**Kick-off: hand-launched reconnaissance aircraft**

A rental firm wants a small electric flying wing with a camera, to hire out to mountain rescue, fire and police teams. Crews get a day's training, launch from rough ground and bring units back scuffed. Its workshop must turn them round quickly.

We expect to build 100 a year. It is a middle-priced product: spares must be affordable, but a lost picture costs more than a dear part.

What it has to do:

- Wing span 1,700 mm; take-off mass 2.1 kg.
- One person throws it. It lands on its belly on grass, gravel or tarmac, and the camera must survive that.
- It packs and rigs by hand, without tools and in gloves, into pieces no longer than 950 mm. The battery is changed the same way.
- 1.1 hours in the air at a mean draw of 80 W. The firm's chargers serve 14.8 V packs with XT60 connectors.
- 20 m/s in level flight, to make headway in mountain wind.
- Pull-ups to 8 g, since novices fly it.
- Live daylight and low-light pictures from 5 km. The operator must be able to look ahead, to both sides and straight down without turning the aircraft.
- Drizzle, dust, and −10 to +40 °C.
- In the workshop, the camera unit, the motor and whatever wears or breaks in landings must come off with hand tools. Camera units will be swapped between aircraft and won't all weigh the same.

Layout, materials, processes and suppliers are open. Come back with a concept, the numbers behind it, and an honest list of what it misses.

**Design reasoning**

**What the throw and the pull-up ask**

The battery sets the mass. At 80 W, 1.1 hours takes 88 Wh. A four-cell pack of 14.8 V and 7.8 Ah holds 115 Wh, or 92 Wh if I use 80% of it, and weighs 720 g.

With 0.51 m² of wing and a lift coefficient of 0.9, 2.1 kg stalls at √(2 × 20.6 / (1.225 × 0.51 × 0.9)) = 8.6 m/s, which a running throw under power has to reach.

At 8 g the lift is 165 N. Each outer panel has 0.16 of the 0.51 m², so it carries 52 N. I size it for 56 N at mid-panel.

**Three main pieces, with the propeller in front**

A one-piece wing breaks the 950 mm limit. Two halves would meet in the middle, where battery and camera belong. I take a centre body 584 mm wide and two panels. The panels' leading edges sweep back 20 degrees, which puts the elevons behind the centre of mass, so no tail boom is needed.

A pusher propeller would leave the camera a clear view ahead. But moving the 129 g motor from the nose to the tail, some 450 mm, shifts the balance aft by 129 × 450 / 2,400 = 24 mm. The battery would have to go 80 mm forward, into the camera's place. The propeller would also follow the thrower's hand. It goes in front, and its blades fold.

I estimate the neutral point 129 mm and the centre of mass 110 mm behind the leading edge at the wing joint. Since camera units differ, the battery's sled pegs into the floor in three places 8 mm apart. Each step moves the balance by 720 × 8 / 2,400 = 2.4 mm, and makes up for 720 × 8 / 84 = 69 g in a camera unit, 84 mm ahead of the centre of mass.

**Light shells at a hundred a year**

Hollow laminate shells would be lighter, but take far more hand work. I use moulded foam half shells, 3.15 to 4.2 mm thick, with at least 0.6 degrees of draft. Behind the leading edge they open into a lattice, covered by aramid cloth in epoxy. Core and skin together resist dents.

Inside the body stands a frame of laser-cut birch plywood with tabs and slots, which locates itself for bonding. Brackets, hatch, keel and the camera's housing, yoke and cradle are sintered PA12, which needs no tooling. Their bearing seats are machined afterwards.

**Wing joints without tools**

One carbon tube, 12 mm outside and 10 inside, runs through the body into both panels, so their bending moments cancel in the tube. At the joint it sees 56 N × 277 mm = 15.5 N m. With a second moment of 527 mm⁴ that is 177 MPa, where carbon tube with its fibres lengthwise bears 600 or more. Two short stubs would send that moment through the plywood.

In the panel, a rib round the sleeve's end passes the load to a plywood spar with 3 × 0.8 mm carbon caps. Just outboard 9.3 N m remains; over 20 mm between caps that is about 190 MPa. The skins take the twist, and a 5 mm peg ahead of the tube stops the panel turning.

A sprung nylon latch clicks behind the panel's rib. A 26 mm thumb pad under the body frees it. Spring pins with 3 mm of stroke, pressed in by 2, carry the servo leads across.

**A nose that takes knocks and cools the motor**

The motor is a 28 mm outrunner of 350 W. Full power is 0.25 N m at 11,000 rpm, or 288 W. With 152 mm of pitch the propeller would advance at 28 m/s, so its pitch allows 20 m/s; thrust and drag at that speed still have to be worked out.

The motor sits behind an aluminium firewall in a turned aluminium tube. Four slots outside the 25 mm spinner let air pass round it, over the controller and out through the belly. A foam neck alone would break in a nose-over, so the tube sits on an aluminium spigot that is fixed in an aluminium block, and two aluminium webs lead from there to the upper shell, decks and front bay wall.

If the tube were bonded in, a bent one would cost the whole body. So four M3 screws hold it on the spigot's 10 mm collar, and it comes off with the motor in it. I allow 200 N across the propeller's hub, 99 mm ahead of the screws. That is 20 N m, or some 410 N on each screw and about 150 MPa where it bears on the tube's 0.9 mm wall; the alloy yields at 275.

**Elevons**

In a 30 m/s dive at full deflection I estimate the hinge moment at 550 Pa × 0.031 m² × 0.058 m × 0.25 = 0.25 N m. The wing servo is rated at 0.3 N m. Its 13 mm arm on a 20.8 mm horn gives 0.48 N m, and 21 degrees each way. The hinge is a PET strip that also seals the gap.

A bonded horn that breaks on landing would take the elevon with it, so two screws hold it on a nylon seat in the foam. A stalled servo's 0.75 N m puts 58 N on the rod, some 10 mm below the seat; that pulls at each screw with about 30 N.

**Landing on a keel, with the camera ahead of it**

The camera hangs in a clear dome in the forward belly. A retracting mount would need another drive. Instead a hollow nylon keel reaches 80 mm below the chord, 20 mm lower than the dome. It is left bare to slide, and waisted to 27 mm for the throwing hand.

The keel wears, and a bonded one couldn't be changed with hand tools. Four screws hold it from inside, under the battery and its sled, through two nylon plates bonded to the belly. The plates' bushes stand some 1.5 mm into the keel and take the shear. A film of silicone sealant beds the keel on the belly and peels off. With 200 N of drag on the sole, 46 mm below the belly, the front screws are pulled with 27 N each.

If it digs in, the aircraft tips 16 degrees on to the nose tube, or less if the propeller's hub stands upright and touches first. The dome still clears the ground by some 8 mm. The centre of mass lies 46 mm behind the keel's toe and some 85 mm above the ground, so it should slide level up to a friction of 0.54. On a roll, the nylon shoe under a winglet touches first.

**Looking around**

Pan is ±120 degrees and tilt 0 to 90 degrees down, both by 270-degree micro servos. Pan is direct in a ball bearing. Tilt has 2:1 gears, with a spring that takes up the backlash. With some 40 g held 10 mm off the axis, 8 g asks 0.03 N m of tilt, against 0.12 rated.

Four silicone mounts of 2 N/mm under about 0.13 kg give 40 Hz, well below the 108 Hz that I expect from the propeller in cruise. The dome, a cover and two gaskets close the module; a membrane lets vapour out.

**Wiring and the battery change**

The pack's XT60 plug stands upright beside it and isolates everything. The power board gives each elevon servo its own 6 V converter, so a stalled servo can't take the other surface with it. The autopilot sits above on rubber dampers. Both boards need a coating, which isn't in the model yet, because cooling air brings damp in. The fins of the video transmitter's heat sink stand through the belly.

The hatch hooks under its front ledge with two tongues and closes with two sprung catches that fingers press. Magnets would sit near the compass.

**Building and mending**

Frame, nose spigot and boards go into the skinned lower shell, then the upper shell is bonded on. Motor and camera go in afterwards, so they come out again: the motor by four screws and a plug, the camera by four screws and a plug reached through the hatch. Wing servos lie under screwed covers, and each winglet has two screws. So has each elevon's horn; the nose tube, the keel and the dome's bezel have four each, and the propeller's blades turn on clipped pins.

**Check against the brief**

- *Span 1,700 mm:* met, 1,700 over the winglets with the panels pushed home; the latches' play can add 0.5 mm on each side.
- *Pieces under 950 mm, no tools:* met; the longest is the 845.5 mm tube. Use in gloves is to be tested, above all the hatch's 10 mm keys.
- *2.1 kg:* missed. I estimate 2.4 kg, because foam and sintered nylon weigh more than hollow laminate. That is the price of the cheaper build. Before release the buyer must choose between 2.4 kg, plus what the second camera below adds, and dearer hollow laminate, whose saving I still have to work out.
- *One-person throw:* to be tested; at 2.4 kg the stall rises to 9.2 m/s.
- *1.1 hours:* to be tested. 92 Wh at 80 W gives 1.15 hours, with little in hand if the extra mass raises the draw or frost cuts the capacity. The pack allows 92 / 1.1 = 84 W, and 14% more mass is likely to ask more. The draw at 2.4 kg and the capacity at −10 °C must be worked out before release, and a larger pack chosen if they fall short.
- *14.8 V and XT60:* met.
- *20 m/s, and live pictures from 5 km by day and in low light:* to be tested.
- *8 g:* to be tested. At 2.4 kg it puts 59 N on each panel, 5% over the 56 N that I sized for; tube and caps then see about 190 and 200 MPa.
- *View:* down and to both sides met, though body or wing takes the top of a level picture. Ahead it is missed: down to 25 degrees below level the camera looks through the turning propeller. Before release a second, fixed camera must be added to look ahead from the body's leading edge, clear of the propeller's disc; it and a video switch add mass and cost. The model has neither yet: I still have to find a low-light camera slim enough for that edge, and to work out its sealed seat, its field past the disc and the switch's wiring.
- *Belly landings:* to be tested. A stone more than 20 mm high meets the dome before the keel; if the dome can't bear that, it needs a guard ahead of it.
- *Weather:* to be tested.
- *Workshop exchange:* met for camera, dome, motor, propeller blades, servos and winglets, and for the keel, the nose tube and the elevons' horns, which can wear or break in landings and are held by screws. The screws and hard points for these three add some 20 g, within the rounding of the 2.4 kg; their hold has to be tested. How quick each exchange is remains to be timed, with the setting of the keel's sealant.
- *Cost:* not costed; aircraft and spares must be priced before release.

One more risk: the light body lets the nose nod, I estimate near 70 Hz. The propeller passes that on its way up, so before the first flight it is run up with the aircraft hung and held back by soft cords, and everyone clear of the disc. If the nose shakes there, the propeller must be balanced more finely; stiffer webs would bring the nod nearer to the 108 Hz of cruise. On the keel its shaft is only 80 mm up, and the blades, with a radius of 127 mm, would strike the ground.

design.py (build123d, millimetres) builds the pieces and their assembly, and ends with product, the parts list, where each made piece names the folder of its shop programs. Its other words: bodies: what moves as one, the first standing still; joins: how the copies of a body hold; joints: a tree, each at 0 in the pose drawn; holds_by: the pair that keeps a setting, or hand, or load; stops: copies that meet at the end of a range; loops: pins that close a linkage; couples: gears, screws, belts and cables; springs: their two ends; cables: drawn only; order: each copy with the way it comes from, and how far; show: about six seconds of the product at work; in_place: wound, tied or threaded where it sits; yearly: how many are made in a year; spec: the ratings, loads, sizes and flows of such a product; turn: leaves its place by turning; drives: what moves each axis; balances: it walks, flies, swims or balances. Part 1 of 4:

FILE: design.py
"""Hand-launched flying wing. x runs aft, y to the right wing, z up; the airframe's pieces are built about the root chord."""
import functools
import math
from bisect import bisect

from build123d import *


# ---------------------------------------------------------------- sizes: airframe
CHORD_Z = 80                                # root chord above the ground
ROOT_Y, ROOT_CHORD = 292, 308               # joint of body and panel
TIP_Y, TIP_X, TIP_CHORD, TIP_RISE = 843, 199, 278, 30
WASHOUT = 2
SECTION = (0.128, 0.182, 0.143, 0.06)       # weights of the upper surface, nose to tail
BELLY = 0.58                                # depth below the chord to height above it
FULL_BELLY, FULL_FROM, FULL_TO = 115, (15, 62), (250, 131)   # the belly is flat-bottomed round the battery and its socket: half its width, and where that sets in and runs out
CHIN = (4, -44)                             # here the belly runs into the round neck
LAND = 1.55                                 # half the trailing edge, which must fill in the mould
WALL, BODY_WALL = 3.15, {1: 4.2, -1: 3.3}   # foam core of the panels, and of the upper and lower shell
# The skin is 50 g/m2 of aramid cloth in 45 of epoxy, 0.08 thick, and 30 g/m2 of foaming epoxy, which fills the rest and bonds it to the core.
SKIN = 0.25                                 # the painted face lies that far outside the foam
LATTICE, LATTICE_R = 3.7, 2                 # behind the leading edge's closed box the core is a lattice of triangles: its bars and their corners
BODY_BAR = {1: 4.6, -1: LATTICE}            # the upper shell is the deeper moulding, and fills through wider bars
DRAFT, SHUT_OFF, GLUE = 1, 3, 0.1
NECK_X, NECK_R, NECK_BORE = -60, 17, 14
# x, height on the centre line and breadth of the hump
HUMP = [(-85, NECK_R, 22), (NECK_X, NECK_R, 23), (-40, 21, 26), (-19, 31, 35), (2, 42, 50), (27, 51, 58), (52, 56, 62), (85, 58.5, 64),
        (115, 57.5, 64), (150, 53, 63), (186, 46, 61), (240, 32.5, 55), (282, 21, 46), (320, 10.5, 36), (356, 0, 28)]
BAY = [(-27, 14), (-11, 40), (5, 72), (17, 105), (21, 150), (19, 230), (13, 300), (238, 300), (244, 130), (262, 70), (296, 16)]
SEAM = [(269, 300), (279, 110), (312, 0)]   # the upper shell carries the whole trailing edge behind this line
WEB_X, WEB = (70, 212), 3.8                 # moulded spanwise webs
LATTICE_Y, TAIL_Y, TAIL_X, SEAM_LAND = (125, 178, 231, 284), (7, 45, 85), 246, (4, 3, 6)   # lands ahead of the seam, behind it and at the trailing edge
KEY_AT, KEY_D, KEY_H = (262, 105), 6, 2.6   # pins that set the shells to each other
# height, front, back and width of the keel: a slick skid with a ski's nose, waisted for the fingers that throw
KEEL = [(-22, 58, 196, 52), (-35, 58.5, 186, 38), (-52, 60, 174, 27), (-71, 58, 166, 33), (-CHORD_Z, 64, 160, 28)]
KEEL_WALL, KEEL_SOLE, KEEL_FLANGE, KEEL_R = 1.1, 2, 6, 9
KEEL_BED_X, KEEL_BED, KEEL_BED_T, KEEL_BED_Z = (74, 110), (10, 42), 1, -29.7   # two plates inside the belly hold the keel's screws
KEEL_SCREW_Y, KEEL_BUSH, KEEL_FOOT, KEEL_GRIP = 11, 7, -35.5, 3   # the plates' bushes stand into the keel, down to its seats
KEEL_SCREWS = [(x, y) for x in KEEL_BED_X for y in (KEEL_SCREW_Y, -KEEL_SCREW_Y)]
OUTLET_AT, OUTLET = (228, 48), (30, 10)     # cooling air
DRAINS, DRAIN_D = [(120, 0), (60, -188)], 5   # into the keel, and under the grille
HATCH_X, HATCH_LENGTH, HATCH_WIDTH, HATCH_R = 149, 176, 222, 6
HATCH_T, HATCH_GAP, HATCH_SEAL, LEDGE, LEDGE_T = 1, 0.8, 1.1, 6.3, 4.2
RECESS = HATCH_T + HATCH_SEAL - SKIN     # depth of the ledge under the foam's surface
SKIRT, SKIRT_GAP, SKIRT_CLEAR = 8, (0.6, 2.2), 5   # stiffens the hatch's rim; its gap in front and behind, and over the battery
SEAL_INSET, SEAL_WIDTH, SEAL_T = 2.5, 3, 1.5   # squeezed by a quarter
CATCH_Y, TONGUE_Y, TONGUE = 70, 86, (4, 20)   # two catches behind, and two tongues in front, outboard of the battery
CATCH_X, CATCH_ARM, CATCH_T, CATCH_WIDTH, CATCH_BARB, CATCH_PLAY, CATCH_RAMP, CATCH_KEY = 225.5, 35, 2.2, 10, 2, 0.4, 6, 5
CATCH_ROOM, KEY_PLAY = 5, 0.5               # in the hatch, ahead of a key and round it; the leaf swings and twists, so the key goes further than the barb
KEEPER, KEEPER_Z = (13, 24), -9.2           # the plate under the ledge that a catch hooks on
GRILLE_AT, GRILLE, GRILLE_T, GRILLE_SLOTS, GRILLE_PITCH = (42, -188), (24, 56), 2.4, 14, 3.6
BUTTON_AT, BUTTON_D, BUTTON_THREAD, BUTTON_Z, BUTTON_GRIP = (96, 198), 19, 16, 17.2, 5
PROBE_Y, PROBE_D, PROBE_X, PROBE_JOINT, PROBE_END = 224, 4, -40, 7, 25

# frame
PLY, RIB = 2, 3
SLOT, TAB_R = 0.2, 0.8                      # play of a tab in its slot; its corners lead it in
MID_Y = 120
WALL_X = (57, 131)                          # front faces of the two bay walls
FLOOR_Z, FLOOR_Y, TRAY_Z, TRAY_END, SHOULDER_Y = -27, 64, -17, 210, 66
TRIM_STEP, TRIM_PEGS, TRIM_PEG_D = 8, (32, 112), 4   # the battery's sled pegs into the floor in three places, which move the balance by 2.4 each
SLED_T, SLED_WALL, SLED_PLAY, SLED_CORNER = 1, 1.5, 0.3, (16, 30, 10)
DECK = [(-2, 44), (8, 72), (20, 104), (31, MID_Y)]
DECK_TAB_X, DECK_TAB_Y, FLOOR_TAB_Y, TRAY_TAB_Y, TAB, WALL_TAB = 44, 52, 46, 14, 12, 8
JOINER_X, JOINER_Z, JOINER_D, JOINER_LENGTH, SLEEVE_D, SLEEVE_END, SLEEVE_CAP = 140, 7, 12, 845.5, 13, 425, 1.5
PEG_AT, PEG_D, PEG_LENGTH = (42, 0.6), 5, 28
LATCH_AT, LATCH_ARM, LATCH_WIDTH, LATCH_T, LATCH_BARB, LATCH_PLAY, LATCH_SCREWS, LATCH_KEY = (105, 2), 33, 8, 3, 1.4, 0.5, 22, 15
KEY_PAD, KEY_PAD_Z, KEY_NOTCH = (26, 26), -9.8, (30, 30)   # a gloved thumb presses the pad; the latch itself comes out through the notch
PLUG_AT, PLUG, PLUG_PINS = (185, 2.5), (16, 7), (-5, 0, 5)
CONTACT_STROKE, CONTACT_PRESS = 3, 2        # the root plug's sprung pins follow the panel through the latch's play and its swing on the joiner

# panels
HINGE, HINGE_GAP, BEVEL, END_GAP = 0.8, 1.8, 28, 3
TAPE_WIDTH, TAPE_T, TAPE_SINK = 16, 0.1, 0.25   # the strip's middle lies that far under the skin
CELL_CHORD, CELL_RUNS = (0.834, 0.978), [(302, 508, 4), (539, 838, 6)]   # the elevon's lattice; the horn stands on solid foam between the runs
SPAR, GROOVE = 0.25, 0.15                   # place on the chord; how deep it sits in each half
CAP, SPAR_TAB = (570, 3, 0.8), 10           # carbon strip on each edge of the spar
PANEL_BAYS = [(ROOT_Y - 2, 358), (361.2, 417), (429.5, 478), (481.2, 570), (573.2, 635), (638.2, 700), (703.2, 765), (768.2, TIP_Y - 11)]
SLEEVE_RIB_Y, SLEEVE_RIB_END, SLEEVE_TAB_Z, SLEEVE_STRAP = PANEL_BAYS[1][1] - 0.8, 200, 11, 26
LATTICE_CHORD, LATTICE_CELL = (0.264, 0.762), (3, 70)   # a panel's lattice, from the spar to the hinge strip: cells along the chord, and their greatest width
PANEL_KEYS, PANEL_KEY_D = [(0.13, 423), (0.42, TIP_Y - 5.5)], 5   # pins that set the halves to each other: place on the chord and on the span
PANEL_CABLE_X, CABLE_RIBS = 216, [(a[1] + b[0]) / 2 for a, b in zip(PANEL_BAYS, PANEL_BAYS[1:4])]
TIP_SCREWS, NUT_POCKET = (0.17, 0.7), (19.5, 4.2, 3.3)   # two screws hold a winglet to the anchor nuts behind the tip rib: places on the chord
ANCHOR, ANCHOR_BARREL, ANCHOR_HOLES = (18, 6, 0.8), (4.8, 3.2), (12, 2.4)   # an anchor nut's base, its barrel, and the pitch and size of the holes in its lugs
WINGLET_T, WINGLET_EDGE, WINGLET_TAPER = 5, 2.25, 32   # over both skins
WINGLET = [(186, 30), (226, 19), (478, 22), (560, 121), (510, 122), (222, 43)]
SHOE_X, SHOE_HEIGHT, SHOE_EYE, SHOE_STEM = 208, 2.8, 12, 4   # the winglet's lower edge is a nylon skid, with an eye for each screw
SHOE_TANGS, SHOE_TANG_Z, SHOE_SINK = (320, 466), 34, 6.72   # tangs key it between the skins; the screws' painted heads are sunk, from either side
SERVO_Y, SERVO_X, SERVO_ARM, HORN_ARM, SERVO_THROW = 530, -60, 13, 20.8, 35   # 21 degrees each way at the elevon
SERVO, SERVO_SHAFT, SERVO_LUGS, SERVO_LUG_Z, SERVO_LUG_T = (30, 10, 30), 7, (-11, 27), -8, 1.5
SERVO_FACE, ARM_T, COVER_T = -3.5, 2, 1.2
BOX_AT, BOX, BOX_HEIGHT, BOX_TAPER, BOX_SCREWS = (-68, -22), (54, 64), 12.8, 6, (42, 52)
INLINE_AT, INLINE, BOX_WINDOW_X = (-66, -43), (9, 3.6, 8), -80   # the servo's plug and socket meet here, under the cover
HORN_BASE, HORN_SCREWS = 2.5, (5.2, -5.2)   # two screws hold the horn on a seat that is bonded into the elevon
TENON_X, TENON, TENON_DEPTH = 22, (18, 16), 3.5
CLEVIS, CLEVIS_WIDTH, CLEVIS_PIN, CLEVIS_EYE, ROD_LENGTH = 16, 5, 2, 2.05, 40

# nose, measured forward from the front of the fairing
NOSE_X, NOSE_R, NOSE_BORE, SPIGOT, SPIGOT_BORE = -150, NECK_R + SKIN, 16.35, 49, 12.7   # an aluminium tube, which by itself rings far above the propeller's 183 Hz
NOSE_STEP, NOSE_LAP, LAP_BORE = 2, 10, 11.2   # the tube butts on the spigot's step and is screwed to its collar; the screws end flush with the collar's bore
NOSE_JOINT_Z = NOSE_X - NECK_X + NOSE_STEP + NOSE_LAP / 2
BLOCK, BLOCK_SCREW_Z, BLOCK_TAP = (9.525, 38.6, 31.75), 11.5, (6.5, 2.5, 8)   # joins the spigot to the webs; of flat bar 1 1/4 x 3/8 in; depth of thread, core and its depth
WEB_T, WEB_SPLAY, WEB_FOOT, WEB_TAB, WEB_TOP_END = 0.76, 14, -9, (5, 17), 52   # two webs carry the nose past the camera to the upper shell, the decks and the front wall
WEB_WINDOWS, WEB_DECK_TABS = [(20, 12, 17), (43, 17, 23), (65, 20, 15)], (33, 64)   # for the motor's leads and the cooling air: along the web, height, diameter
FIREWALL_D, FIREWALL_T, FIREWALL_LIP, FIREWALL_LIP_D, FIREWALL_BORE = 32.6, 12, 1, 34.4, 8   # it leads the motor's heat into the tube
SEAT_D, RELIEF, NOSE_SCREW_Z = 24, 4, -3.5  # the motor's seat stands proud, so that air from the vents passes round its case
MOTOR_D, MOTOR_LENGTH, SHAFT_D, SHAFT_FLAT, SHAFT_END = 28, 54, 4, 1.5, 9
MOTOR_HOLES, MOTOR_HOLE_D, HEAD_D, HEAD_DEPTH = [(8, 0), (-8, 0), (0, 9.5), (0, -9.5)], 3.2, 6, 6   # the 16 x 19 pattern of 28 mm motors
VENT_R, VENT_WIDTH, VENT_ANGLE = 15.8, 5.6, 22   # four slots, open to the stream round the spinner, leave four lugs
LUG_TAP = (6, 2.5, 7.5)                     # depth of their M3 threads, core and its depth
COLLAR_D, COLLAR_Z, SET_Z, HUB_Z, STUD_D, STUD_END, STUD_THREAD, STUD_CHAMFER = 12, 2, 6, 12, 6, 28.5, 10, 0.6
BORE_D, BORE_END, BORE_DRILL, CHIP_ROOM, HUB_BORE = 4.02, 9.5, 3.8, 0.6, 6.1
TAP_DEPTH, CORE_D, CORE_DEPTH = 5, 2.05, 6  # the blind M2.5 thread
HUB_T, HUB_WIDTH, HUB_LENGTH, HUB_CORNER, FORK, FORK_ROOT, FORK_R, HUB_CHAMFER = 8, 14, 52, 2, 8.2, 16.3, 1.7, 0.4
PIN_R, PIN_D, PIN_HOLE, PIN_GRIP, BLADE_ROOT, PITCH, FOLD = 22, 3, 3.03, 14.2, 8, 152, 86   # folded, the blades lie against the body
BLADE = [(40, 15, 3.6), (58, 22, 2.8), (80, 24, 2.2), (102, 20, 1.7), (119, 13, 1.2), (127, 5, 0.8)]  # radius, chord, thickness
SPINNER_Z, SPINNER_R, SPINNER_LENGTH, SPINNER_WALL, SPINNER_SEAT = 2, 12.5, 34, 2, 31
MOTOR_PLUG, COIL_LEAD, COIL_R, COIL_PITCH, PHASE_D = (18, 7, 10), 27, 9, 13, 3   # two turns of spare lead let the motor be drawn out and unplugged

# camera module, about its pan axis
CAMERA_X, SEAT_Z, FLANGE, FLANGE_T, FLANGE_R = 26, -17, (58, 89), 2, 7
WELL_Z, WELL_GAP, WELL_WALL = -15, 1.5, 4.2   # the lower shell's well, in which the flange floats
FLANGE_KEY = 12                             # the front corners are cut off, so that the module goes in one way only
POSTS, POST_D, POST_THREAD = (24, 80), 8, 4.5   # four silicone mounts of 2 N/mm carry the module at about 40 Hz
BEZEL_SCREWS, BEZEL_T, BEZEL_SINK = 44.5, 4.5, 2.2
HOUSING_R, HOUSING_WALL, ROOF_Z, ROOF_T, DRIVER_D = 23, 2, 0, 2, 4.8
CAN_R, CAN_T, CAN_TOP, CAN_RIM, CAN_BOSS = 25.3, 1, 31, (28.5, 1.5), (5.2, 6.5)   # the cover shuts the module off from the cooling air
BREATHER_X, BREATHER, BREATHER_HOLE = -12, (10, 0.3), 3   # a membrane lets vapour out, and no water or dust in
CAMERA_SOCKET_X, CAMERA_SOCKET, CAMERA_TAIL, CAMERA_PLUG = 10, (12, 16, 6), (6, 12, 4), (8, 5)
PAN_SEAT, PAN_SPIGOT, TILT_SEAT, WHEEL_HUB = 19.03, 10.02, 7.03, 6.96   # machined after printing: for bearings 6800 and 683, and for the wheel
DOME_R, DOME_T, DOME_FLANGE, GASKET_T, GASKET_SQUEEZE = 24, 1.5, 53, 2, 0.65
PAN_BEARING_Z, PAN_BEARING_WIDTH, PAN_SERVO_Z, PAN_SCREW_Z, PAN_RANGE, CHIMNEY_R, CHIMNEY_D = 1, 5, 8.5, 2.5, 120, 16.5, 8.6
BOSS_RELIEF = 0.5                           # the pan servo's boss stands clear of the bearing's shield and inner ring
PLATE_Z, PLATE_T, PLATE_R = -4.5, 2.5, 21.5
TILT_Z, TILT_RANGE, FORK_Y, FORK_T, FORK_WIDTH = -35.5, 90, 16, 3, 11
MODULE, PINION_TEETH, WHEEL_TEETH, BACKLASH, GEAR_Y, GEAR_T, PINION_X = 0.8, 18, 36, 0.14, 12.5, 3, -5
GEAR_CENTRES = MODULE * (PINION_TEETH + WHEEL_TEETH) / 2
PINION_Z = TILT_Z + math.sqrt(GEAR_CENTRES ** 2 - PINION_X ** 2)
MESH = math.degrees(math.atan2(PINION_Z - TILT_Z, PINION_X))
WHEEL_BORE, WHEEL_PEG_R, WHEEL_PEG_D, WHEEL_PEG, WHEEL_PEG_HEIGHT = 7, 8, 3.5, 3.44, 2.6
SPLINE_D, SPLINE_ROOT, SPLINE_TEETH, SPLINE_GRIP, SPLINE_PILOT, SPLINE_LENGTH = 4, 3.5, 15, 0.02, 3.4, 4   # the 15-tooth spline of micro servos
SPLINE_Z = PAN_SERVO_Z - SPLINE_LENGTH
PINION_HUB, PINION_POCKET = (8, 2.5), (5.5, 2)
SPRING_WIRE, SPRING_R, SPRING_PITCH, SPRING_TURNS, SPRING_LEGS, SPRING_PRELOAD = 0.5, 4.25, 0.56, 4, (14, 9), 45   # keeps the tilt gears on one flank
SPRING_START, SPRING_Y, SPRING_PEG_D = 165, -15.4, 2
STOP_R, STOP_WIDTH, STOP_ANGLE = 9, 2.4, 51   # the cradle's stop rib ends that far from the yoke's arm
CAMERA, CAMERA_SCREWS, CRADLE_BACK, PIVOT_D, PIVOT_SEAT, PIVOT_Y, PIVOT_SHOULDER, PIVOT_THREAD = (20, 21, 21), 14, 1.6, 3, 3.03, 15.2, 4, 3.8
MICRO, MICRO_SHAFT, MICRO_LUGS, MICRO_LUG_Z, TILT_SERVO_Y = (23.5, 8, 17), 6, (-8.8, 20.3), -6, 9.5
PILOT, PIVOT_PILOT = 1.75, 1.65             # for the thread-forming screws, 2.2 and M2

# equipment
BATTERY_X, BATTERY, STRAP = 95, (52, 128, 50), (20, 1.5)   # drawn in the middle one of its three places
XT60_AT, XT60, XT60_SCREWS, XT60_FLANGE = (104, 87), (16, 8, 16), 25, (32, 12, 2)   # XT60E; upright, with room for a finger on each broad side
XT60_CUPS, XT60_CUP, SHELF_T, SHELF_BEAM = 7.2, (4.5, 4), 2.5, (2, 12)   # pitch and size of its solder cups; its shelf is a plate on two deep beams
STACK_X, STACK_HOLES, SPACER, DAMPER, BOARD_T = 180, 30.5, 8, 14, 1.6
POWER_BOARD, PILOT_BOARD, BOARD_R = (64, 94), (52, 64), 3
BATTERY_Z, POWER_Z = FLOOR_Z + PLY + SLED_T, TRAY_Z + PLY + SPACER
PILOT_Z = POWER_Z + BOARD_T + DAMPER
LUGS = {"controller -": (-27, 41.5), "controller +": (-18, 41.5), "battery +": (18, 41.5), "battery -": (27, 41.5)}
LUG_D, SOCKET_HEIGHT = 3, 6
REST_Y, REST = -37.5, (58, 3.5)             # a rib of the lower shell backs the power board where its plugs are pushed in
POWER_SOCKETS = {"tilt": (-25.5, -42), "pan": (-16.5, -42), "link": (0, -42), "video": (15.5, -42), "left servo": (24, -42), "right servo": (28.5, 13.5), "arming": (28.5, 23)}
SOCKETS = {"link": (-4, -27), "radio": (16, -27), "throttle": (-17, 27), "airspeed": (3, 27), "position": (21.5, 0)}
SHELF_Z = -2                                # moulded shelves in the lower shell
CONTROLLER_AT, CONTROLLER = (32.5, 63), (45, 26, 10)
RADIO_AT, RADIO = (32, -63), (46, 30, 9)
VIDEO_AT, VIDEO = (99, -91), (40, 26, 7)
SINK_Z, SINK, FINS, FIN, FIN_PITCH = -20, (40, 34, 2), 7, (1, 15), 4   # the transmitter's heat sink; its fins stand through the belly
AIRSPEED_AT, AIRSPEED = (46, 95), (18, 22, 7)
RECEIVER_AT, RECEIVER = (250, 0), (30, 30, 10)
ANTENNAS, ANTENNA = [(86, -190), (226, -200)], (9, 56, 1.6)

SIDES = (1, -1)                             # right and left, or upper and lower
LEAN, RIB_DRAFT = (math.tan(math.radians(angle)) for angle in (DRAFT, SHUT_OFF))
UP = (Align.CENTER, Align.CENTER, Align.MIN)
DOWN = (Align.CENTER, Align.CENTER, Align.MAX)
X, Y, Z = Vector(1, 0, 0), Vector(0, 1, 0), Vector(0, 0, 1)


# ---------------------------------------------------------------- lines of the centre body
def ease(x, a, b):
    t = min(max((x - a) / (b - a), 0), 1)
    return t * t * (3 - 2 * t)


def faired(rows, x):
    """The row at x on a smooth curve through the rows."""
    k = min(max(bisect([r[0] for r in rows], x) - 1, 0), len(rows) - 2)
    before, a, b, after = rows[max(k - 1, 0)], rows[k], rows[k + 1], rows[min(k + 2, len(rows) - 1)]
    step, t = b[0] - a[0], (x - a[0]) / (b[0] - a[0])
    slope = lambda p, q, i: (q[i] - p[i]) / (q[0] - p[0])
    return [a[i] + (b[i] - a[i]) * t * t * (3 - 2 * t) + step * t * (1 - t) * ((1 - t) * slope(before, b, i) - t * slope(a, after, i)) for i in (1, 2)]


def leading_edge(y):
    """The body's leading edge sweeps forward toward the root."""
    return 10 * (1 - (y / ROOT_Y) ** 4)


def trailing_edge(y):
    """Two hollow curves that meet in the point of the tail."""
    y = math.hypot(y, 4) - 4
    return ROOT_CHORD + 24 * max(1 - y / (ROOT_Y - 4), 0) ** 1.7 + 24 * math.exp(-y / 28)


def aerofoil(t):
    """The square of the upper surface's height, in chords; it is negative ahead of the nose."""
    u = min(max(t, 0), 1)
    return t * ((1 - u) * sum(w * math.comb(3, k) * u ** k * (1 - u) ** (3 - k) for k, w in enumerate(SECTION))) ** 2


def squared(x, y, side=1):
    """The square of the body's height: the wing, the hump or belly that swells from it, and the round neck."""
    wing = lambda y: ROOT_CHORD ** 2 * aerofoil((x - leading_edge(y)) / (trailing_edge(y) - leading_edge(y)))
    fade = lambda y: 1 - math.exp(-((trailing_edge(y) - x) / 30) ** 2)
    high, wide = faired(HUMP, x)
    bell = math.exp(-(y / wide) ** 2)
    if side < 0:
        bell += (math.exp(-abs(y / FULL_BELLY) ** 5) - bell) * ease(x, *FULL_FROM) * ease(x, *FULL_TO)
    blend = wing(y) + max(high ** 2 - wing(0), 0) * bell * fade(y) / max(fade(0), 1e-9)
    return blend + (high ** 2 - y * y - blend) * ease(x, -30, NECK_X) * ease(abs(y), 60, 30)


def depth(x, square, side):
    """The lower skin is the flatter one, but for the round neck and the radius of the leading edge."""
    flat = (1 - ease(x, *CHIN)) * (1 - ease(x, 120, 20) / (1 + max(square, 0) / 25))
    return 1 if side > 0 else (1 - BELLY) * flat - 1


def skin(x, y, side, under=0.0):
    """The point of the foam's upper or lower surface over x, y, or the point that lies so far under it."""
    level = lambda x, y: depth(x, squared(x, y, side), side) ** 2 * squared(x, y, side)
    z, e = side * math.sqrt(max(level(x, y), 0)), 0.01
    normal = Vector(0, 0, side)
    if under and x < trailing_edge(y) - 0.5:
        normal = Vector(level(x - e, y) - level(x + e, y), level(x, y - e) - level(x, y + e), 4 * e * z).normalized()
    return Vector(x, y, z + side * LAND * ease(x, 100, 250)) - normal * under


def lining(x, y, side, gap=0.0):
    """The point of a shell's inside, or the point that lies a glue gap within it."""
    return skin(x, y, side, BODY_WALL[side] + gap)


def headroom(side, *places):
    """Height of a shell's inside, less a glue gap, where it comes nearest to the chord over these places."""
    def over(x, y):
        at = Vector(x, y)
        for _ in range(8):
            p = lining(at.X, at.Y, side, GLUE)
            at += Vector(x - p.X, y - p.Y)
        return p.Z
    return side * min(side * over(*place) for place in places)


def curve(points):
    return Edge.make_spline(points, parameters=list(range(len(points))))


def crowded(count, first=0.0, last=1.0, even=0.0):
    """Stations from first to last that crowd toward the leading edge; even is the share that is evenly spaced."""
    return [first + (last - first) * (even * k / count + (1 - even) * (1 - math.cos(k * math.pi / 2 / count))) for k in range(count + 1)]


def fan(root, level=0.0):
    """Lines in plan that fan out from the neck to the root: from where the leading edge stands level high, first to the spine, then to the trailing edge."""
    def line(end):
        at = lambda s: (NECK_X + (end[0] - NECK_X) * s, root + (end[1] - root) * s)
        edge, within = 0, 1 if end[0] < 200 else 0.8
        for _ in range(44):
            s = (edge + within) / 2
            edge, within = (edge, s) if squared(*at(s)) > level ** 2 else (s, within)
        return [at(s) for s in crowded(28, edge, 1, 0.1 if level else 0)]
    return ([line((NECK_X + (trailing_edge(0) - NECK_X) * (k / 28) ** 1.2, 0)) for k in range(29)],
            [line((trailing_edge(y), y)) for y in (root * (k / 14) ** 1.7 for k in range(15))])


def skinned(fore, aft):
    """The faces of a body from the sections of its right half, with caps at the neck and the roots."""
    def cap(edges):
        rim = Wire(edges)
        return Face(rim if rim.is_closed else Wire([*edges, Edge.make_line(rim @ 1, rim @ 0)]))
    faces = [*Shell.make_loft(fore).faces(), *Shell.make_loft(aft).faces(), cap(aft[-1].edges())]
    return faces + [face.mirror(Plane.XZ) for face in faces] + [cap([*fore[0].edges(), *fore[0].mirror(Plane.XZ).edges()])]


@functools.cache
def body(side):
    """The centre body; its ends have the draft of its upper or lower shell."""
    root, lean = ROOT_Y - RIB, 0.6 * LEAN * side
    fore, aft = ([[skin(*at, 1) for at in line[::-1]] + [skin(*at, -1) for at in line[1:]] for line in lines] for lines in fan(root))
    fore[0] = [Vector(NECK_X + lean * p.Z, p.Y, p.Z) for p in fore[0]]
    aft[-1] = [Vector(p.X, root - lean * p.Z, p.Z) for p in aft[-1]]
    return Solid(Shell(skinned([Wire([curve(run)]) for run in fore], [Wire([curve(run), Edge.make_line(run[-1], run[0])]) for run in aft]))).fix()


def under_skin(side):
    """All that lies a wall's thickness under the upper or lower skin."""
    root, floor = ROOT_Y, -side * (BODY_WALL[side] + 1)
    fore, aft = ([[lining(*at, side) for at in line] for line in lines] for lines in fan(root, 1.2 * BODY_WALL[side]))
    fore[0] = [Vector(NECK_X, p.Y, p.Z) for p in fore[0]]
    aft[-1] = [Vector(p.X, root, p.Z) for p in aft[-1]]
    post = lambda p: Edge.make_line((p.X, p.Y, floor), p)
    faces = skinned([Wire([post(run[0]), curve(run)]) for run in fore], [Wire([post(run[0]), curve(run), post(run[-1])]) for run in aft])
    rim = [e for e in Shell(faces).edges() if all(abs((e @ t).Z - floor) < 1e-3 for t in (0, 0.5, 1))]
    return Solid(Shell(faces + [Face(Wire(rim))])).fix()


def body_layer(side, inner, outer):
    """All that lies between two heights over the upper or lower surface."""
    root = ROOT_Y - RIB - GLUE / 2
    fore, aft = ([[[skin(*at, side, -height) for at in line] for height in (inner, outer)] for line in lines] for lines in fan(root))
    fore[0] = [[Vector(NECK_X, p.Y, p.Z) for p in run] for run in fore[0]]
    aft[-1] = [[Vector(p.X, root, p.Z) for p in run] for run in aft[-1]]
    edges = lambda a, b: [curve(a[::-1]), Edge.make_line(a[0], b[0]), curve(b)]
    return Solid(Shell(skinned([Wire(edges(a, b)) for a, b in fore], [Wire([*edges(a, b), Edge.make_line(b[-1], a[-1])]) for a, b in aft]))).fix()


@functools.cache
def crown(drop, at=(HATCH_X, 0), size=(HATCH_LENGTH + 36, HATCH_WIDTH + 36), side=1):
    """All that lies within a patch of the upper or lower surface, moved inward by drop."""
    def section(x):
        top = [skin(x, at[1] + size[1] * (k / 20 - 0.5), side) - Z * side * drop for k in range(21)]
        corners = [top[-1], Vector(x, top[-1].Y, -12 * side), Vector(x, top[0].Y, -12 * side), top[0]]
        return Wire([curve(top), *(Edge.make_line(a, b) for a, b in zip(corners, corners[1:]))])
    return Solid.make_loft([section(at[0] + size[0] * (k / 10 - 0.5)) for k in range(11)])


def both(half):
    """An outline from its right half."""
    return half + [(x, -y) for x, y in half[::-1] if y]


def drafted(outline, z0, z1, angle=DRAFT):
    """The outline, a face on z = 0, extruded from z0 to z1 and narrowing by the angle."""
    with BuildPart() as part:
        extrude(outline, amount=abs(z1 - z0), taper=angle)
    return (part.part if z1 > z0 else part.part.mirror(Plane.XY)).translate((0, 0, z0))


def oblong(at, size, radius, grow=0.0):
    with BuildSketch() as sketch, Locations(at):
        RectangleRounded(size[0] + 2 * grow, size[1] + 2 * grow, radius + grow)
    return sketch.face()


def disc(at, d):
    with BuildSketch() as sketch, Locations(at):
        Circle(d / 2)
    return sketch.face()


def flipped(v, hand):
    v = Vector(v)
    return Vector(v.X, hand * v.Y, v.Z)


def polygon(points):
    face = Face(Wire.make_polygon(points))
    return face if face.normal_at().Z > 0 else Face(Wire.make_polygon(points[::-1]))


def rod(d, start, end):
    way = Vector(end) - Vector(start)
    return Solid.make_cylinder(d / 2, way.length, Plane(start, z_dir=way))


def lattice(rows, bar):
    """The windows between rows of corners in plan. A bar runs along each edge of a cell and across it, zigzag from cell to cell."""
    windows = []
    for i, (near, far) in enumerate(zip(rows, rows[1:])):
        for j in range(len(near) - 1):
            a, b, c, d = ([near[j], near[j + 1], far[j + 1], far[j]] * 2)[(i + j) % 2:][:4]
            for corners in ((a, b, c), (a, c, d)):
                with BuildSketch() as window:
                    add(polygon(corners))
                    offset(amount=-bar / 2, kind=Kind.INTERSECTION)
                    fillet(window.vertices(), LATTICE_R)
                windows.append(window.face())
    return windows


# ---------------------------------------------------------------- centre body
def hatch_outline(grow):
    return oblong((HATCH_X, 0), (HATCH_LENGTH, HATCH_WIDTH), HATCH_R + 2, grow)


def flange_outline(grow=0.0):
    """The camera module's flange, about its pan axis."""
    x, y, key = FLANGE[0] / 2 + grow, FLANGE[1] / 2 + grow, FLANGE_KEY + grow * (2 - math.sqrt(2))
    with BuildSketch() as sketch:
        Polygon(*both([(x, y), (key - x, y), (-x, y - key)]), align=None)
        fillet(sketch.vertices().group_by(Axis.X)[-1], FLANGE_R + grow)
        fillet([v for v in sketch.vertices() if v.X < 0], FLANGE_R / 2 + grow)
    return sketch.face()


def well_outline(grow, back):
    """The well round the flange; it ends at the front wall."""
    x, y, key = FLANGE[0] / 2 + grow, FLANGE[1] / 2 + grow, FLANGE_KEY + grow * (2 - math.sqrt(2))
    with BuildSketch() as sketch:
        Polygon(*both([(back, y), (CAMERA_X + key - x, y), (CAMERA_X - x, y - key)]), align=None)
        fillet(sketch.vertices(), 2)
    return sketch.face()


def catch_plane(hand):
    """On the surface, over a keeper's front edge: x aft, y along the slope."""
    a, b = (skin(CATCH_X, hand * CATCH_Y + step, 1) for step in (-KEEPER[1] / 2, KEEPER[1] / 2))
    return Plane(skin(CATCH_X, hand * CATCH_Y, 1), x_dir=X, z_dir=X.cross(b - a))


SHELVES = [(RECEIVER_AT, RECEIVER), *((at, ANTENNA) for at in ANTENNAS)]


@functools.cache
def body_room(side):
    """The hollow of a shell, as its mould's core forms it."""
    with BuildPart() as bays:
        add(drafted(polygon(both(BAY)), -side, side * 62, SHUT_OFF))
        add([drafted(oblong((x, hand * (MID_Y + 105)), (WEB, 200), 1.5), -side * 2, side * 30, -SHUT_OFF) for x in WEB_X for hand in SIDES], mode=Mode.SUBTRACT)
        if side > 0:
            add(drafted(hatch_outline(5), -2, 64, -DRAFT) - crown(RECESS + LEDGE_T), mode=Mode.SUBTRACT)
            for hand in SIDES:  # flat seats for the keepers
                seat = drafted(oblong((CATCH_X + KEEPER[0] / 2 + 1, hand * CATCH_Y), KEEPER, 1, 0.3), 0, 30, -SHUT_OFF)
                add(split(seat, catch_plane(hand).offset(KEEPER_Z), mode=Mode.PRIVATE), mode=Mode.SUBTRACT)
            add(drafted(disc(BUTTON_AT, BUTTON_D + 8), BUTTON_Z - BUTTON_GRIP, 25, -10), mode=Mode.SUBTRACT)
        else:
            add([drafted(oblong(at, size, 1, 1), SHELF_Z, -30, -DRAFT) for at, size in SHELVES], mode=Mode.SUBTRACT)
            add(drafted(oblong(VIDEO_AT, (SINK[0] + 6, SINK[1]), 1, 1), SINK_Z, -40, -DRAFT), mode=Mode.SUBTRACT)
            add(drafted(oblong((TRAY_END - 6, 0), (10, 16), 2), TRAY_Z, -40, -DRAFT), mode=Mode.SUBTRACT)
            add(drafted(oblong((STACK_X, REST_Y), REST, 1), POWER_Z, -40, -DRAFT), mode=Mode.SUBTRACT)
            add(drafted(well_outline(WELL_GAP + WELL_WALL, WALL_X[0] - 3), WELL_Z, -40, -SHUT_OFF), mode=Mode.SUBTRACT)
            add([drafted(oblong((x, 0), KEEL_BED, 3, 0.5), KEEL_BED_Z, -40, -DRAFT) for x in KEEL_BED_X], mode=Mode.SUBTRACT)
    neck = split(rod(2 * NECK_BORE, (NECK_X - 5, 0, 0), (BAY[0][0] + 5, 0, 0)), Plane((NECK_X - 2, 0, 0), z_dir=(1, 0, -4 * side * LEAN)), mode=Mode.PRIVATE)
    groove = [rod(SLEEVE_D + 2 * GLUE, (JOINER_X, -ROOT_Y + 1, JOINER_Z), (JOINER_X, ROOT_Y - 1, JOINER_Z))] if side > 0 else []
    return (under_skin(side) & bays.part) + [neck, rod(PROBE_D + GLUE, (0, PROBE_Y, 0), (PROBE_END, PROBE_Y, 0)), *groove]


@functools.cache
def body_openings(side):
    """Recesses and holes that the mould's cavity forms."""
    if side > 0:
        return [drafted(hatch_outline(0), 5, 65, -DRAFT) - crown(RECESS), drafted(hatch_outline(-LEDGE), 2, 66, -DRAFT),
                drafted(oblong(GRILLE_AT, GRILLE, 2), 3, 25, -3), drafted(disc(BUTTON_AT, BUTTON_THREAD + 0.2), 10, 24, -DRAFT),
                drafted(disc(BUTTON_AT, BUTTON_D + 1), BUTTON_Z, 25, -10)]
    fins = (SINK[0], (FINS - 1) * FIN_PITCH + FIN[0])
    return [drafted(well_outline(WELL_GAP, CAMERA_X + FLANGE[0] / 2 + WELL_GAP), WELL_Z + 5, -45, -DRAFT),
            drafted(oblong(VIDEO_AT, fins, 0.1, 0.4), SINK_Z + 1, -40, -DRAFT), *(drafted(disc(at, DRAIN_D), -3, -40, -DRAFT) for at in DRAINS),
            *(drafted(disc(at, KEEL_BUSH + 2 * GLUE), KEEL_BED_Z + 1, -40, -DRAFT) for at in KEEL_SCREWS),
            *(drafted(oblong((LATCH_AT[0], hand * (ROOT_Y - RIB)), (KEY_NOTCH[0], 2 * KEY_NOTCH[1]), 4), -3, -20, -3) for hand in SIDES),
            *(drafted(oblong((OUTLET_AT[0], hand * OUTLET_AT[1]), OUTLET, 4), -6, -35, -DRAFT) for hand in SIDES)]


def seam_x(y):
    (x0, y0), (x1, y1) = next(run for run in zip(SEAM, SEAM[1:]) if run[1][1] <= y)
    return x0 + (x1 - x0) * (y - y0) / (y1 - y0)


@functools.cache
def body_windows(side):
    """The lattice of a shell's shoulders and tail, which its skin covers; behind the seam it goes through the upper shell from both sides."""
    front, back, (ahead, behind, tail) = WEB_X[0] + WEB / 2, WEB_X[1] - WEB / 2, SEAM_LAND
    cells = lambda stations, xs: [w for hand in SIDES for w in lattice([[(x, hand * y) for x in xs(y)] for y in stations], BODY_BAR[side])]
    inner = (cells(LATTICE_Y, lambda y: [front + (back - front) * k / 3 for k in range(4)]) + cells(LATTICE_Y, lambda y: [back + WEB, seam_x(y) - ahead])
             + cells(TAIL_Y, lambda y: [TAIL_X, seam_x(y) - ahead]))
    solid = [disc(BUTTON_AT, BUTTON_D + 10)] if side > 0 else [*(oblong(at, size, 1, 2) for at, size in SHELVES), *(oblong((OUTLET_AT[0], hand * OUTLET_AT[1]), OUTLET, 4) for hand in SIDES),
                                                                *(oblong((LATCH_AT[0], hand * (ROOT_Y - RIB)), (KEY_NOTCH[0], 2 * KEY_NOTCH[1]), 4, 1) for hand in SIDES)]
    windows = [drafted(w, 0, side * 36, -0.6) for w in inner if all(w.distance_to(face) > LATTICE - 0.5 for face in solid)]
    if side > 0:
        windows += [drafted(w, 0, way * 22, -0.6) for w in cells((*TAIL_Y, *LATTICE_Y), lambda y: [seam_x(y) + behind, trailing_edge(y) - tail]) for way in SIDES]
    return windows


def body_keys(play):
    return [drafted(disc((KEY_AT[0], hand * KEY_AT[1]), KEY_D + 2 * play), -1, KEY_H + play, 10) for hand in SIDES]


def below_seam(draft):
    """The lower shell's share of the body."""
    return drafted(polygon(both([(NECK_X - 20, SEAM[0][1]), *SEAM])), 0, -45, draft)


def make_upper_shell():
    with BuildPart() as shell:
        add(body(1))
        add(below_seam(-0.6), mode=Mode.SUBTRACT)
        add(body_room(1), mode=Mode.SUBTRACT)
        add(body_openings(1) + body_keys(GLUE), mode=Mode.SUBTRACT)
        add(body_windows(1), mode=Mode.SUBTRACT)
    return shell.part


def make_lower_shell():
    with BuildPart() as shell:
        add(body(-1))
        add(below_seam(0.6), mode=Mode.INTERSECT)
        add(body_keys(0))
        add(body_room(-1), mode=Mode.SUBTRACT)
        add(body_openings(-1), mode=Mode.SUBTRACT)
        add(body_windows(-1), mode=Mode.SUBTRACT)
    return shell.part


def body_skin(side, inner=0.0, outer=SKIN):
    with BuildPart() as laminate:
        add(body_layer(side, inner, outer))
        add([*body_openings(side), rod(PROBE_D + GLUE, (0, PROBE_Y, 0), (PROBE_END - 8, PROBE_Y, 0))], mode=Mode.SUBTRACT)
    return laminate.part


def make_upper_body_skin():
    return body_skin(1)


def make_lower_body_skin():
    return body_skin(-1)


def hatch_catch(hand):
    """A leaf that springs forward, with a barb under the keeper and a key that stands through the hatch; in the frame of catch_plane."""
    back, barb = -CATCH_PLAY, KEEPER_Z - PLY - GLUE
    front, foot = back - CATCH_T, barb - 0.6 - CATCH_RAMP
    with BuildPart() as catch:
        with BuildSketch(Plane.XZ):
            Polygon((front, foot), (CATCH_BARB, barb - 0.6), (CATCH_BARB, barb), (back, barb), (back, CATCH_KEY - 2.5), (back + 1.5, CATCH_KEY - 1.2),
                    (back + 1.5, CATCH_KEY), (front, CATCH_KEY), align=None)
        extrude(amount=CATCH_WIDTH / 2, both=True)
        with BuildSketch(Plane.XY.offset(barb)), Locations((back - CATCH_T / 2, -hand * (CATCH_ARM / 2 + 4))):
            Rectangle(CATCH_T, CATCH_ARM + 8)
        extrude(amount=-barb - 2)
    return catch.part


def make_hatch():
    rim = lambda grow: oblong((HATCH_X + (SKIRT_GAP[0] - SKIRT_GAP[1]) / 2, 0), (HATCH_LENGTH + SKIRT_GAP[0] - SKIRT_GAP[1], HATCH_WIDTH), HATCH_R + 4, grow - LEDGE - SKIRT_GAP[0])
    edge, under = HATCH_X - HATCH_LENGTH / 2 + LEDGE, crown(HATCH_T - SKIN)
    with BuildPart() as frame:  # skirt, tongues and the catches' roots
        with BuildSketch():
            add(rim(0))
            add(rim(-HATCH_T), mode=Mode.SUBTRACT)
            with Locations(*[(CATCH_X - 1.5, hand * (CATCH_Y - CATCH_ARM - 5)) for hand in SIDES]):
                Rectangle(7, 10)
        extrude(amount=65)
        add(under, mode=Mode.INTERSECT)
        add([drafted(oblong((edge - TONGUE[0] / 2 + 0.6, hand * TONGUE_Y), (TONGUE[0] + 1.2, TONGUE[1]), 0.4), 0, 65, 0) & crown(RECESS + LEDGE_T + GLUE / 2) for hand in SIDES])
        add(crown(SKIRT), mode=Mode.SUBTRACT)
        with Locations((edge, 0, BATTERY_Z + BATTERY[2] + SKIRT_CLEAR)):
            Box(2 * LEDGE, BATTERY[1] + 8, 20, align=DOWN, mode=Mode.SUBTRACT)
    with BuildPart() as hatch:
        add(drafted(hatch_outline(-HATCH_GAP), 5, 65, -DRAFT))
        add(crown(-SKIN), mode=Mode.INTERSECT)
        add(under, mode=Mode.SUBTRACT)
        for hand in SIDES:
            with Locations(catch_plane(hand)), Locations((KEY_PLAY - CATCH_PLAY, 0, 0)):
                Box(CATCH_ROOM + CATCH_T + KEY_PLAY, CATCH_WIDTH + 2 * KEY_PLAY, 8, align=(Align.MAX, Align.CENTER, Align.CENTER), mode=Mode.SUBTRACT)
        add(frame.part)
        add([hatch_catch(hand).moved(catch_plane(hand).location) for hand in SIDES])
    return hatch.part


def make_hatch_seal():
    with BuildPart() as seal:
        with BuildSketch():
            add(hatch_outline(-SEAL_INSET))
            add(hatch_outline(-SEAL_INSET - SEAL_WIDTH), mode=Mode.SUBTRACT)
        extrude(amount=65)
        add(crown(RECESS - SEAL_T), mode=Mode.INTERSECT)
        add(crown(RECESS), mode=Mode.SUBTRACT)
    return seal.part


def make_hatch_keeper():
    with BuildPart() as keeper:
        with BuildSketch():
            RectangleRounded(*KEEPER, 1)
        extrude(amount=PLY)
    return keeper.part


def make_grille():
    patch = dict(at=GRILLE_AT, size=(GRILLE[0] + 8, GRILLE[1] + 8))
    with BuildPart() as grille:
        add(drafted(oblong(GRILLE_AT, GRILLE, 2, -GLUE / 2), 3, 25, -3))
        add(crown(-SKIN, **patch), mode=Mode.INTERSECT)
        add(crown(GRILLE_T, **patch), mode=Mode.SUBTRACT)
        with BuildSketch(), Locations(GRILLE_AT), GridLocations(0, GRILLE_PITCH, 1, GRILLE_SLOTS):
            SlotOverall(GRILLE[0] - 4, GRILLE_PITCH / 2)
        extrude(amount=30, mode=Mode.SUBTRACT)
    return grille.part


def keel_hull(inset, sole=0.0):
    with BuildPart() as hull:
        for z, front, back, width in KEEL:
            with BuildSketch(Plane.XY.offset(z)), Locations(((front + back) / 2, 0)):
                RectangleRounded(back - front - 2 * inset, width - 2 * inset, KEEL_R + 3 - inset)
        loft()
        if sole:
            split(bisect_by=Plane.XY.offset(sole - CHORD_Z))
    return hull.part


def make_keel():
    """Hollow, with a flange that beds on the belly, blocks for four screws, and a web under the rear bay wall. The dome lies above the line from its toe to the nose."""
    (_, front, back, width), (top, *plan), floor = KEEL[0], KEEL[1], KEEL_SOLE - CHORD_Z
    belly = lambda height: crown(-SKIN - height, ((front + back) / 2, 0), (back - front + 10, width + 10), -1)
    window = drafted(oblong(((plan[0] + plan[1]) / 2, 0), (plan[1] - plan[0] - 2 * KEEL_FLANGE, plan[2] - KEEL_FLANGE), KEEL_R), top - 4, -20, 0)
    with BuildPart() as hollow:
        add(keel_hull(KEEL_WALL * 1.1, KEEL_SOLE))
        add(belly(GLUE + 1) - window, mode=Mode.SUBTRACT)
        with Locations((WALL_X[1] + PLY / 2, 0, floor + DRAIN_D)):
            Box(KEEL_WALL, width, CHORD_Z, align=UP, mode=Mode.SUBTRACT)
        with Locations(*[(x, 1.5 * y, KEEL_FOOT - 8) for x, y in KEEL_SCREWS]):  # the screws' blocks grow from the sides
            Box(9.5, 21, 20, align=UP, mode=Mode.SUBTRACT)
    with BuildPart() as keel:
        add(keel_hull(0))
        add([hollow.part, belly(GLUE)], mode=Mode.SUBTRACT)
        with Locations(*[(x, y, KEEL_FOOT) for x, y in KEEL_SCREWS]):
            Cylinder(KEEL_BUSH / 2 + SLOT, 4, align=UP, mode=Mode.SUBTRACT)
            Cylinder(PILOT / 2, 7, align=DOWN, mode=Mode.SUBTRACT)
        add(rod(DRAIN_D, (back - 40, 0, floor + DRAIN_D / 2 + 0.2), (back, 0, floor + DRAIN_D / 2 + 0.2)), mode=Mode.SUBTRACT)
    return keel.part


def make_keel_anchor():
    """A plate on the belly's inside; its two bushes take the screws' heads and stand into the keel."""
    with BuildPart() as anchor:
        with BuildSketch():
            RectangleRounded(*KEEL_BED, 3)
        extrude(amount=KEEL_BED_T)
        with GridLocations(0, 2 * KEEL_SCREW_Y, 1, 2):
            Cylinder(KEEL_BUSH / 2, KEEL_BED_Z - KEEL_FOOT, align=DOWN)
        with Locations((0, 0, KEEL_BED_T)), GridLocations(0, 2 * KEEL_SCREW_Y, 1, 2):
            CounterBoreHole(1.25, 2.4, KEEL_BED_Z + KEEL_BED_T - KEEL_FOOT - KEEL_GRIP)
    return anchor.part


def ordinate(t, side):
    """Height of the wing's section, in root chords."""
    return depth(t * ROOT_CHORD, aerofoil(t) * ROOT_CHORD ** 2, side) * math.sqrt(aerofoil(t)) + side * LAND * ease(t * ROOT_CHORD, 100, 250) / ROOT_CHORD


def root_rib(window_below):
    """The section at the joint, with what both of its ribs have."""
    around = [panel(t, ROOT_Y, side, -SKIN) for side, run in ((1, crowded(16)[::-1]), (-1, crowded(16)[1:])) for t in run]
    around = [(p.X, p.Z) for p in around]
    with BuildSketch() as rib:
        with BuildLine():
            add(curve(around))
            Line(around[-1], around[0])
        make_face()
        with Locations((JOINER_X, JOINER_Z)):
            Circle(SLEEVE_D / 2 + GLUE, mode=Mode.SUBTRACT)
        with Locations(PEG_AT):
            Circle(PEG_D / 2 + GLUE, mode=Mode.SUBTRACT)
        with Locations(PLUG_AT):
            Rectangle(PLUG[0] + SLOT, PLUG[1] + SLOT, mode=Mode.SUBTRACT)
        for at, length, width in (((23, 1.6), 20, 9), ((61, 3.5), 21, 17), ((162, 3.5), 19, 15), ((218, 2), 38, 9), ((256, 1.2), 28, 4)):  # lightening
            with Locations(at):
                SlotOverall(length, width, mode=Mode.SUBTRACT)
        with Locations((LATCH_AT[0], LATCH_AT[1] - LATCH_T / 2 - window_below)):
            Rectangle(LATCH_WIDTH + 1, LATCH_T + 2 + window_below, align=(Align.CENTER, Align.MIN), mode=Mode.SUBTRACT)
    return rib.sketch


def make_body_rib():
    with BuildPart() as rib:
        extrude(root_rib(LATCH_BARB + 0.5), amount=RIB, dir=(0, 0, 1))
        with Locations(LATCH_AT), GridLocations(LATCH_SCREWS, 0, 2, 1):
            Hole(1.25)
    return rib.part


def make_panel_rib():
    with BuildPart() as rib:
        extrude(root_rib(0.1), amount=RIB, dir=(0, 0, 1))
        with Locations(LATCH_AT), GridLocations(LATCH_SCREWS, 0, 2, 1):
            Hole(2.75)  # the heads of the latch's screws lie in here
        with Locations((panel(SPAR, ROOT_Y + RIB / 2).X, SPAR_TAB_Z)):  # the spar's tab passes aslant
            Box((PLY + RIB * SPAR_WAY.X) / SPAR_WAY.Y + SLOT, SPAR_TAB + SLOT, 2 * RIB, mode=Mode.SUBTRACT)
    return rib.part


def make_mid_rib():
    first, last = 27, 236
    top, bottom = ([(x, headroom(side, (x, MID_Y), (x, MID_Y + PLY))) for x in crowded(22, first, last, 0.4)] for side in SIDES)
    with BuildPart() as rib:
        with BuildSketch():
            with BuildLine():
                add([curve(top), curve(bottom)])
                Line(top[0], bottom[0])
                Line(top[-1], bottom[-1])
            make_face()
            with Locations((JOINER_X, JOINER_Z)):
                Circle(SLEEVE_D / 2 + GLUE, mode=Mode.SUBTRACT)
            with Locations(*[(x + PLY / 2, 0) for x in WALL_X]):
                Rectangle(PLY + SLOT, WALL_TAB + SLOT, mode=Mode.SUBTRACT)
            with Locations((DECK_TAB_X, -PLY / 2)):
                Rectangle(TAB + SLOT, PLY + SLOT, mode=Mode.SUBTRACT)
            for at, length, width in (((47, 4.6), 13, 4.6), ((95, 0), 58, 21), ((178, 1), 48, 14), ((219, 1.4), 20, 5)):  # cable ways
                with Locations(at):
                    SlotOverall(length, width, mode=Mode.SUBTRACT)
        extrude(amount=PLY, dir=(0, 0, 1))
    return rib.part


def bay_wall(x, shoulder, window):
    """A wall across the bay that follows the belly; its shoulders stand that high."""
    belly = [(y, headroom(-1, (x, y), (x + PLY, y))) for y in (MID_Y * (k / 12 - 1) for k in range(25))]
    tab = [(MID_Y, WALL_TAB / 2), (MID_Y + PLY - TAB_R, WALL_TAB / 2), (MID_Y + PLY, WALL_TAB / 2 - TAB_R)]
    end = [*((y, -z) for y, z in tab), *tab[::-1], (MID_Y, 9), (110, 9), (104, shoulder), (SHOULDER_Y, shoulder), (54, 20)]
    with BuildSketch() as wall:
        with BuildLine():
            add(curve(belly))
            Polyline(belly[-1], *end, *[(-y, z) for y, z in end[::-1]], belly[0])
        make_face()
        with Locations((0, FLOOR_Z + PLY / 2)), GridLocations(2 * FLOOR_TAB_Y, 0, 2, 1):
            Rectangle(TAB + SLOT, PLY + SLOT, mode=Mode.SUBTRACT)
        with Locations((XT60_AT[1], -SHELF_BEAM[1] / 2)), GridLocations(XT60_SCREWS, 0, 2, 1):
            Rectangle(SHELF_BEAM[0] + 2 * SLOT, WALL_TAB + 2 * SLOT, mode=Mode.SUBTRACT)
        for at, length, width in (((0, window[1]), window[0], 24), ((-86, -9), 36, 13)):
            with Locations(at):
                SlotOverall(length, width, mode=Mode.SUBTRACT)
        with Locations(belly[len(belly) // 2]):
            Circle(DRAIN_D / 2, mode=Mode.SUBTRACT)  # water runs on to the drain
    return wall.sketch


BLOCK_X, WEB_WAY = NECK_X + SPIGOT - BLOCK[0] / 2, X.rotate(Axis.Z, WEB_SPLAY)


def web_y(x):
    """The middle of the right nose web."""
    return BLOCK[1] / 2 + (WEB_T + GLUE) / 2 / WEB_WAY.X + (x - BLOCK_X) * WEB_WAY.Y / WEB_WAY.X


WEB_START = Vector(BLOCK_X - BLOCK[0] / 2, web_y(BLOCK_X - BLOCK[0] / 2))

def make_front_wall():
    with BuildPart() as wall:
        with BuildSketch():
            add(bay_wall(WALL_X[0], 3, (58, -2)))
            with Locations((0, sum(WEB_TAB) / 2)), GridLocations(2 * web_y(WALL_X[0] + PLY / 2), 0, 2, 1):
                Rectangle(PLY, WEB_TAB[1] - WEB_TAB[0] + SLOT, mode=Mode.SUBTRACT)
            with Locations((0, -PLY / 2)), GridLocations(2 * DECK_TAB_Y, 0, 2, 1):
                Rectangle(TAB + SLOT, PLY + SLOT, mode=Mode.SUBTRACT)
        extrude(amount=PLY, dir=(0, 0, 1))
    return wall.part


def make_rear_wall():
    with BuildPart() as wall:
        with BuildSketch():
            add(bay_wall(WALL_X[1], 8, (96, 2)))
            with Locations((0, TRAY_Z + PLY / 2)), GridLocations(2 * TRAY_TAB_Y, 0, 2, 1):
                Rectangle(TAB + SLOT, PLY + SLOT, mode=Mode.SUBTRACT)
            for at, length, width in (((79, -16), 30, 4.6), ((110, -3), 12, 4.6)):  # hold the harness down, out of the fingers' way
                with Locations(at):
                    SlotOverall(length, width, mode=Mode.SUBTRACT)
        extrude(amount=PLY, dir=(0, 0, 1))
    return wall.part


def make_battery_floor():
    length = WALL_X[1] - WALL_X[0] - PLY
    with BuildPart() as floor:
        with BuildSketch():
            Rectangle(length, 2 * FLOOR_Y)
            with GridLocations(0, 2 * FLOOR_TAB_Y, 1, 2):
                RectangleRounded(length + 2 * PLY, TAB, TAB_R)
            RectangleRounded(length - 14, 2 * FLOOR_TAB_Y - TAB - 4, 8, mode=Mode.SUBTRACT)
            with GridLocations(*TRIM_PEGS, 2, 2), GridLocations(TRIM_STEP, 0, 3, 1):
                Circle(TRIM_PEG_D / 2 + SLOT, mode=Mode.SUBTRACT)
        extrude(amount=PLY)
    return floor.part


def make_battery_sled():
    """Its four corners hold the battery; the strap ties both down on the floor."""
    inside = [size + 2 * SLED_PLAY for size in BATTERY[:2]]
    length, width = (size + 2 * SLED_WALL for size in inside)
    with BuildPart() as sled:
        with BuildSketch():
            RectangleRounded(length, width, SLED_WALL)
        extrude(amount=SLED_T + SLED_CORNER[2])
        with BuildSketch(Plane.XY.offset(SLED_T)):
            Rectangle(*inside)
            Rectangle(length - 2 * SLED_CORNER[0], width)
            Rectangle(length, width - 2 * SLED_CORNER[1])
        extrude(amount=SLED_CORNER[2], mode=Mode.SUBTRACT)
        with BuildSketch():
            RectangleRounded(length - 16, TRIM_PEGS[1] - 16, 8)
            with GridLocations(0, width, 1, 2):
                Rectangle(length - 2 * SLED_CORNER[0], width - BATTERY[1])
        extrude(amount=SLED_T, mode=Mode.SUBTRACT)
        with GridLocations(*TRIM_PEGS, 2, 2):
            Cylinder(TRIM_PEG_D / 2, PLY, align=DOWN)
        chamfer(sled.edges().group_by(Axis.Z)[0], 0.4)
    return sled.part


def make_socket_shelf():
    """About the socket, which is screwed on from above; the beams are tabbed into both bay walls."""
    length, middle = WALL_X[1] - WALL_X[0] - PLY, (sum(WALL_X) + PLY) / 2 - XT60_AT[0]
    with BuildPart() as shelf:
        with BuildSketch(Plane.XZ), Locations((middle, -SHELF_BEAM[1] / 2)):
            Rectangle(length - GLUE, SHELF_BEAM[1])
            RectangleRounded(length + 2 * PLY, WALL_TAB, TAB_R)
        beam = extrude(amount=SHELF_BEAM[0] / 2, both=True, mode=Mode.PRIVATE)
        with GridLocations(0, XT60_SCREWS, 1, 2):
            add(beam)
            Cylinder(3, SHELF_BEAM[1], align=DOWN)
        with BuildSketch():
            RectangleRounded(XT60_FLANGE[1] + 8, XT60_FLANGE[0], 3)
            Rectangle(XT60[1] + 3 * SLOT, XT60[0] + 3 * SLOT, mode=Mode.SUBTRACT)
        extrude(amount=-SHELF_T)
        with GridLocations(0, XT60_SCREWS, 1, 2):
            Hole(PILOT / 2, 9)
    return shelf.part


def make_avionics_tray():
    front, end = WALL_X[1] + PLY - STACK_X, TRAY_END - STACK_X
    with BuildPart() as tray:
        with BuildSketch():
            Polygon(*both([(front, 28), (end - 8, 22), (end, 14)])[::-1], align=None)
            with Locations((front, 0)), GridLocations(0, 2 * TRAY_TAB_Y, 1, 2):
                RectangleRounded(2 * PLY, TAB, TAB_R)
            with Locations((-10, 0)):
                SlotOverall(54, 18, mode=Mode.SUBTRACT)
            with GridLocations(STACK_HOLES, STACK_HOLES, 2, 2):
                Circle(1.7, mode=Mode.SUBTRACT)
        extrude(amount=PLY)
    return tray.part


def make_camera_deck():
    """Drawn for the right side, from the nose web to the mid rib."""
    on_web = lambda x: (x, web_y(x) + (WEB_T + GLUE) / 2 / WEB_WAY.X)
    with BuildPart() as deck:
        with BuildSketch():
            Polygon(on_web(WALL_X[0]), (WALL_X[0], MID_Y), *DECK[::-1], on_web(DECK[0][0]), align=None)
            with Locations((DECK_TAB_X, MID_Y)):
                RectangleRounded(TAB, 2 * PLY, TAB_R)
            with Locations((WALL_X[0], DECK_TAB_Y)):
                RectangleRounded(2 * PLY, TAB, TAB_R)
            with Locations(*[WEB_START + WEB_WAY * along + Y * 0.8 for along in WEB_DECK_TABS]):
                RectangleRounded(WALL_TAB, 3, 0.4, rotation=WEB_SPLAY)
            with Locations((CAMERA_X, POSTS[1] / 2)), GridLocations(POSTS[0], 0, 2, 1):
                Circle(1.7, mode=Mode.SUBTRACT)
            for at, length, width in (((33, 63), 32, 14), ((44, 110), 14, 8), ((28, 88), 12, 11)):
                with Locations(at):
                    SlotOverall(length, width, mode=Mode.SUBTRACT)
        extrude(amount=PLY)
    return deck.part


def make_wing_latch():
    """x points out of the body, from the joint. A thumb lifts the pad, and with it the barb behind the panel's rib."""
    hook, low = RIB + LATCH_PLAY, -LATCH_T / 2
    with BuildPart() as latch:
        with BuildSketch(Plane.XY.offset(low - 1)):
            Polygon(*both([(-LATCH_ARM - 5, LATCH_SCREWS / 2 - 2), (-LATCH_ARM, LATCH_SCREWS / 2 + 3), (-RIB, LATCH_SCREWS / 2 + 3), (-RIB, LATCH_SCREWS / 2 - 3),
                           (-14, LATCH_SCREWS / 2 - 3), (-18, LATCH_SCREWS / 2), (-LATCH_ARM + 3, LATCH_SCREWS / 2), (-LATCH_ARM, LATCH_SCREWS / 2 - 3)])[::-1], align=None)
        extrude(amount=LATCH_T + 2)
        with BuildSketch(Plane.XZ):
            Polygon((-LATCH_ARM - 1, low), (hook, low), (hook, low - LATCH_BARB), (hook + 1, low - LATCH_BARB), (hook + 6, low + 1.2), (hook + 6, -low), (-LATCH_ARM - 1, -low), align=None)
        extrude(amount=LATCH_WIDTH / 2, both=True)
        with Locations((-LATCH_KEY, 0, low)):
            Box(10, LATCH_WIDTH, LATCH_AT[1] + low - KEY_PAD_Z, align=DOWN)
        with BuildSketch(Plane.XY.offset(KEY_PAD_Z - LATCH_AT[1])), Locations((-RIB - KEY_NOTCH[1] / 2, 0)):
            RectangleRounded(*KEY_PAD, 3)
        extrude(amount=1.6)
        with Locations(Plane.YZ.offset(-RIB)), GridLocations(LATCH_SCREWS, 0, 2, 1):
            Hole(PILOT / 2, 8)
    return latch.part
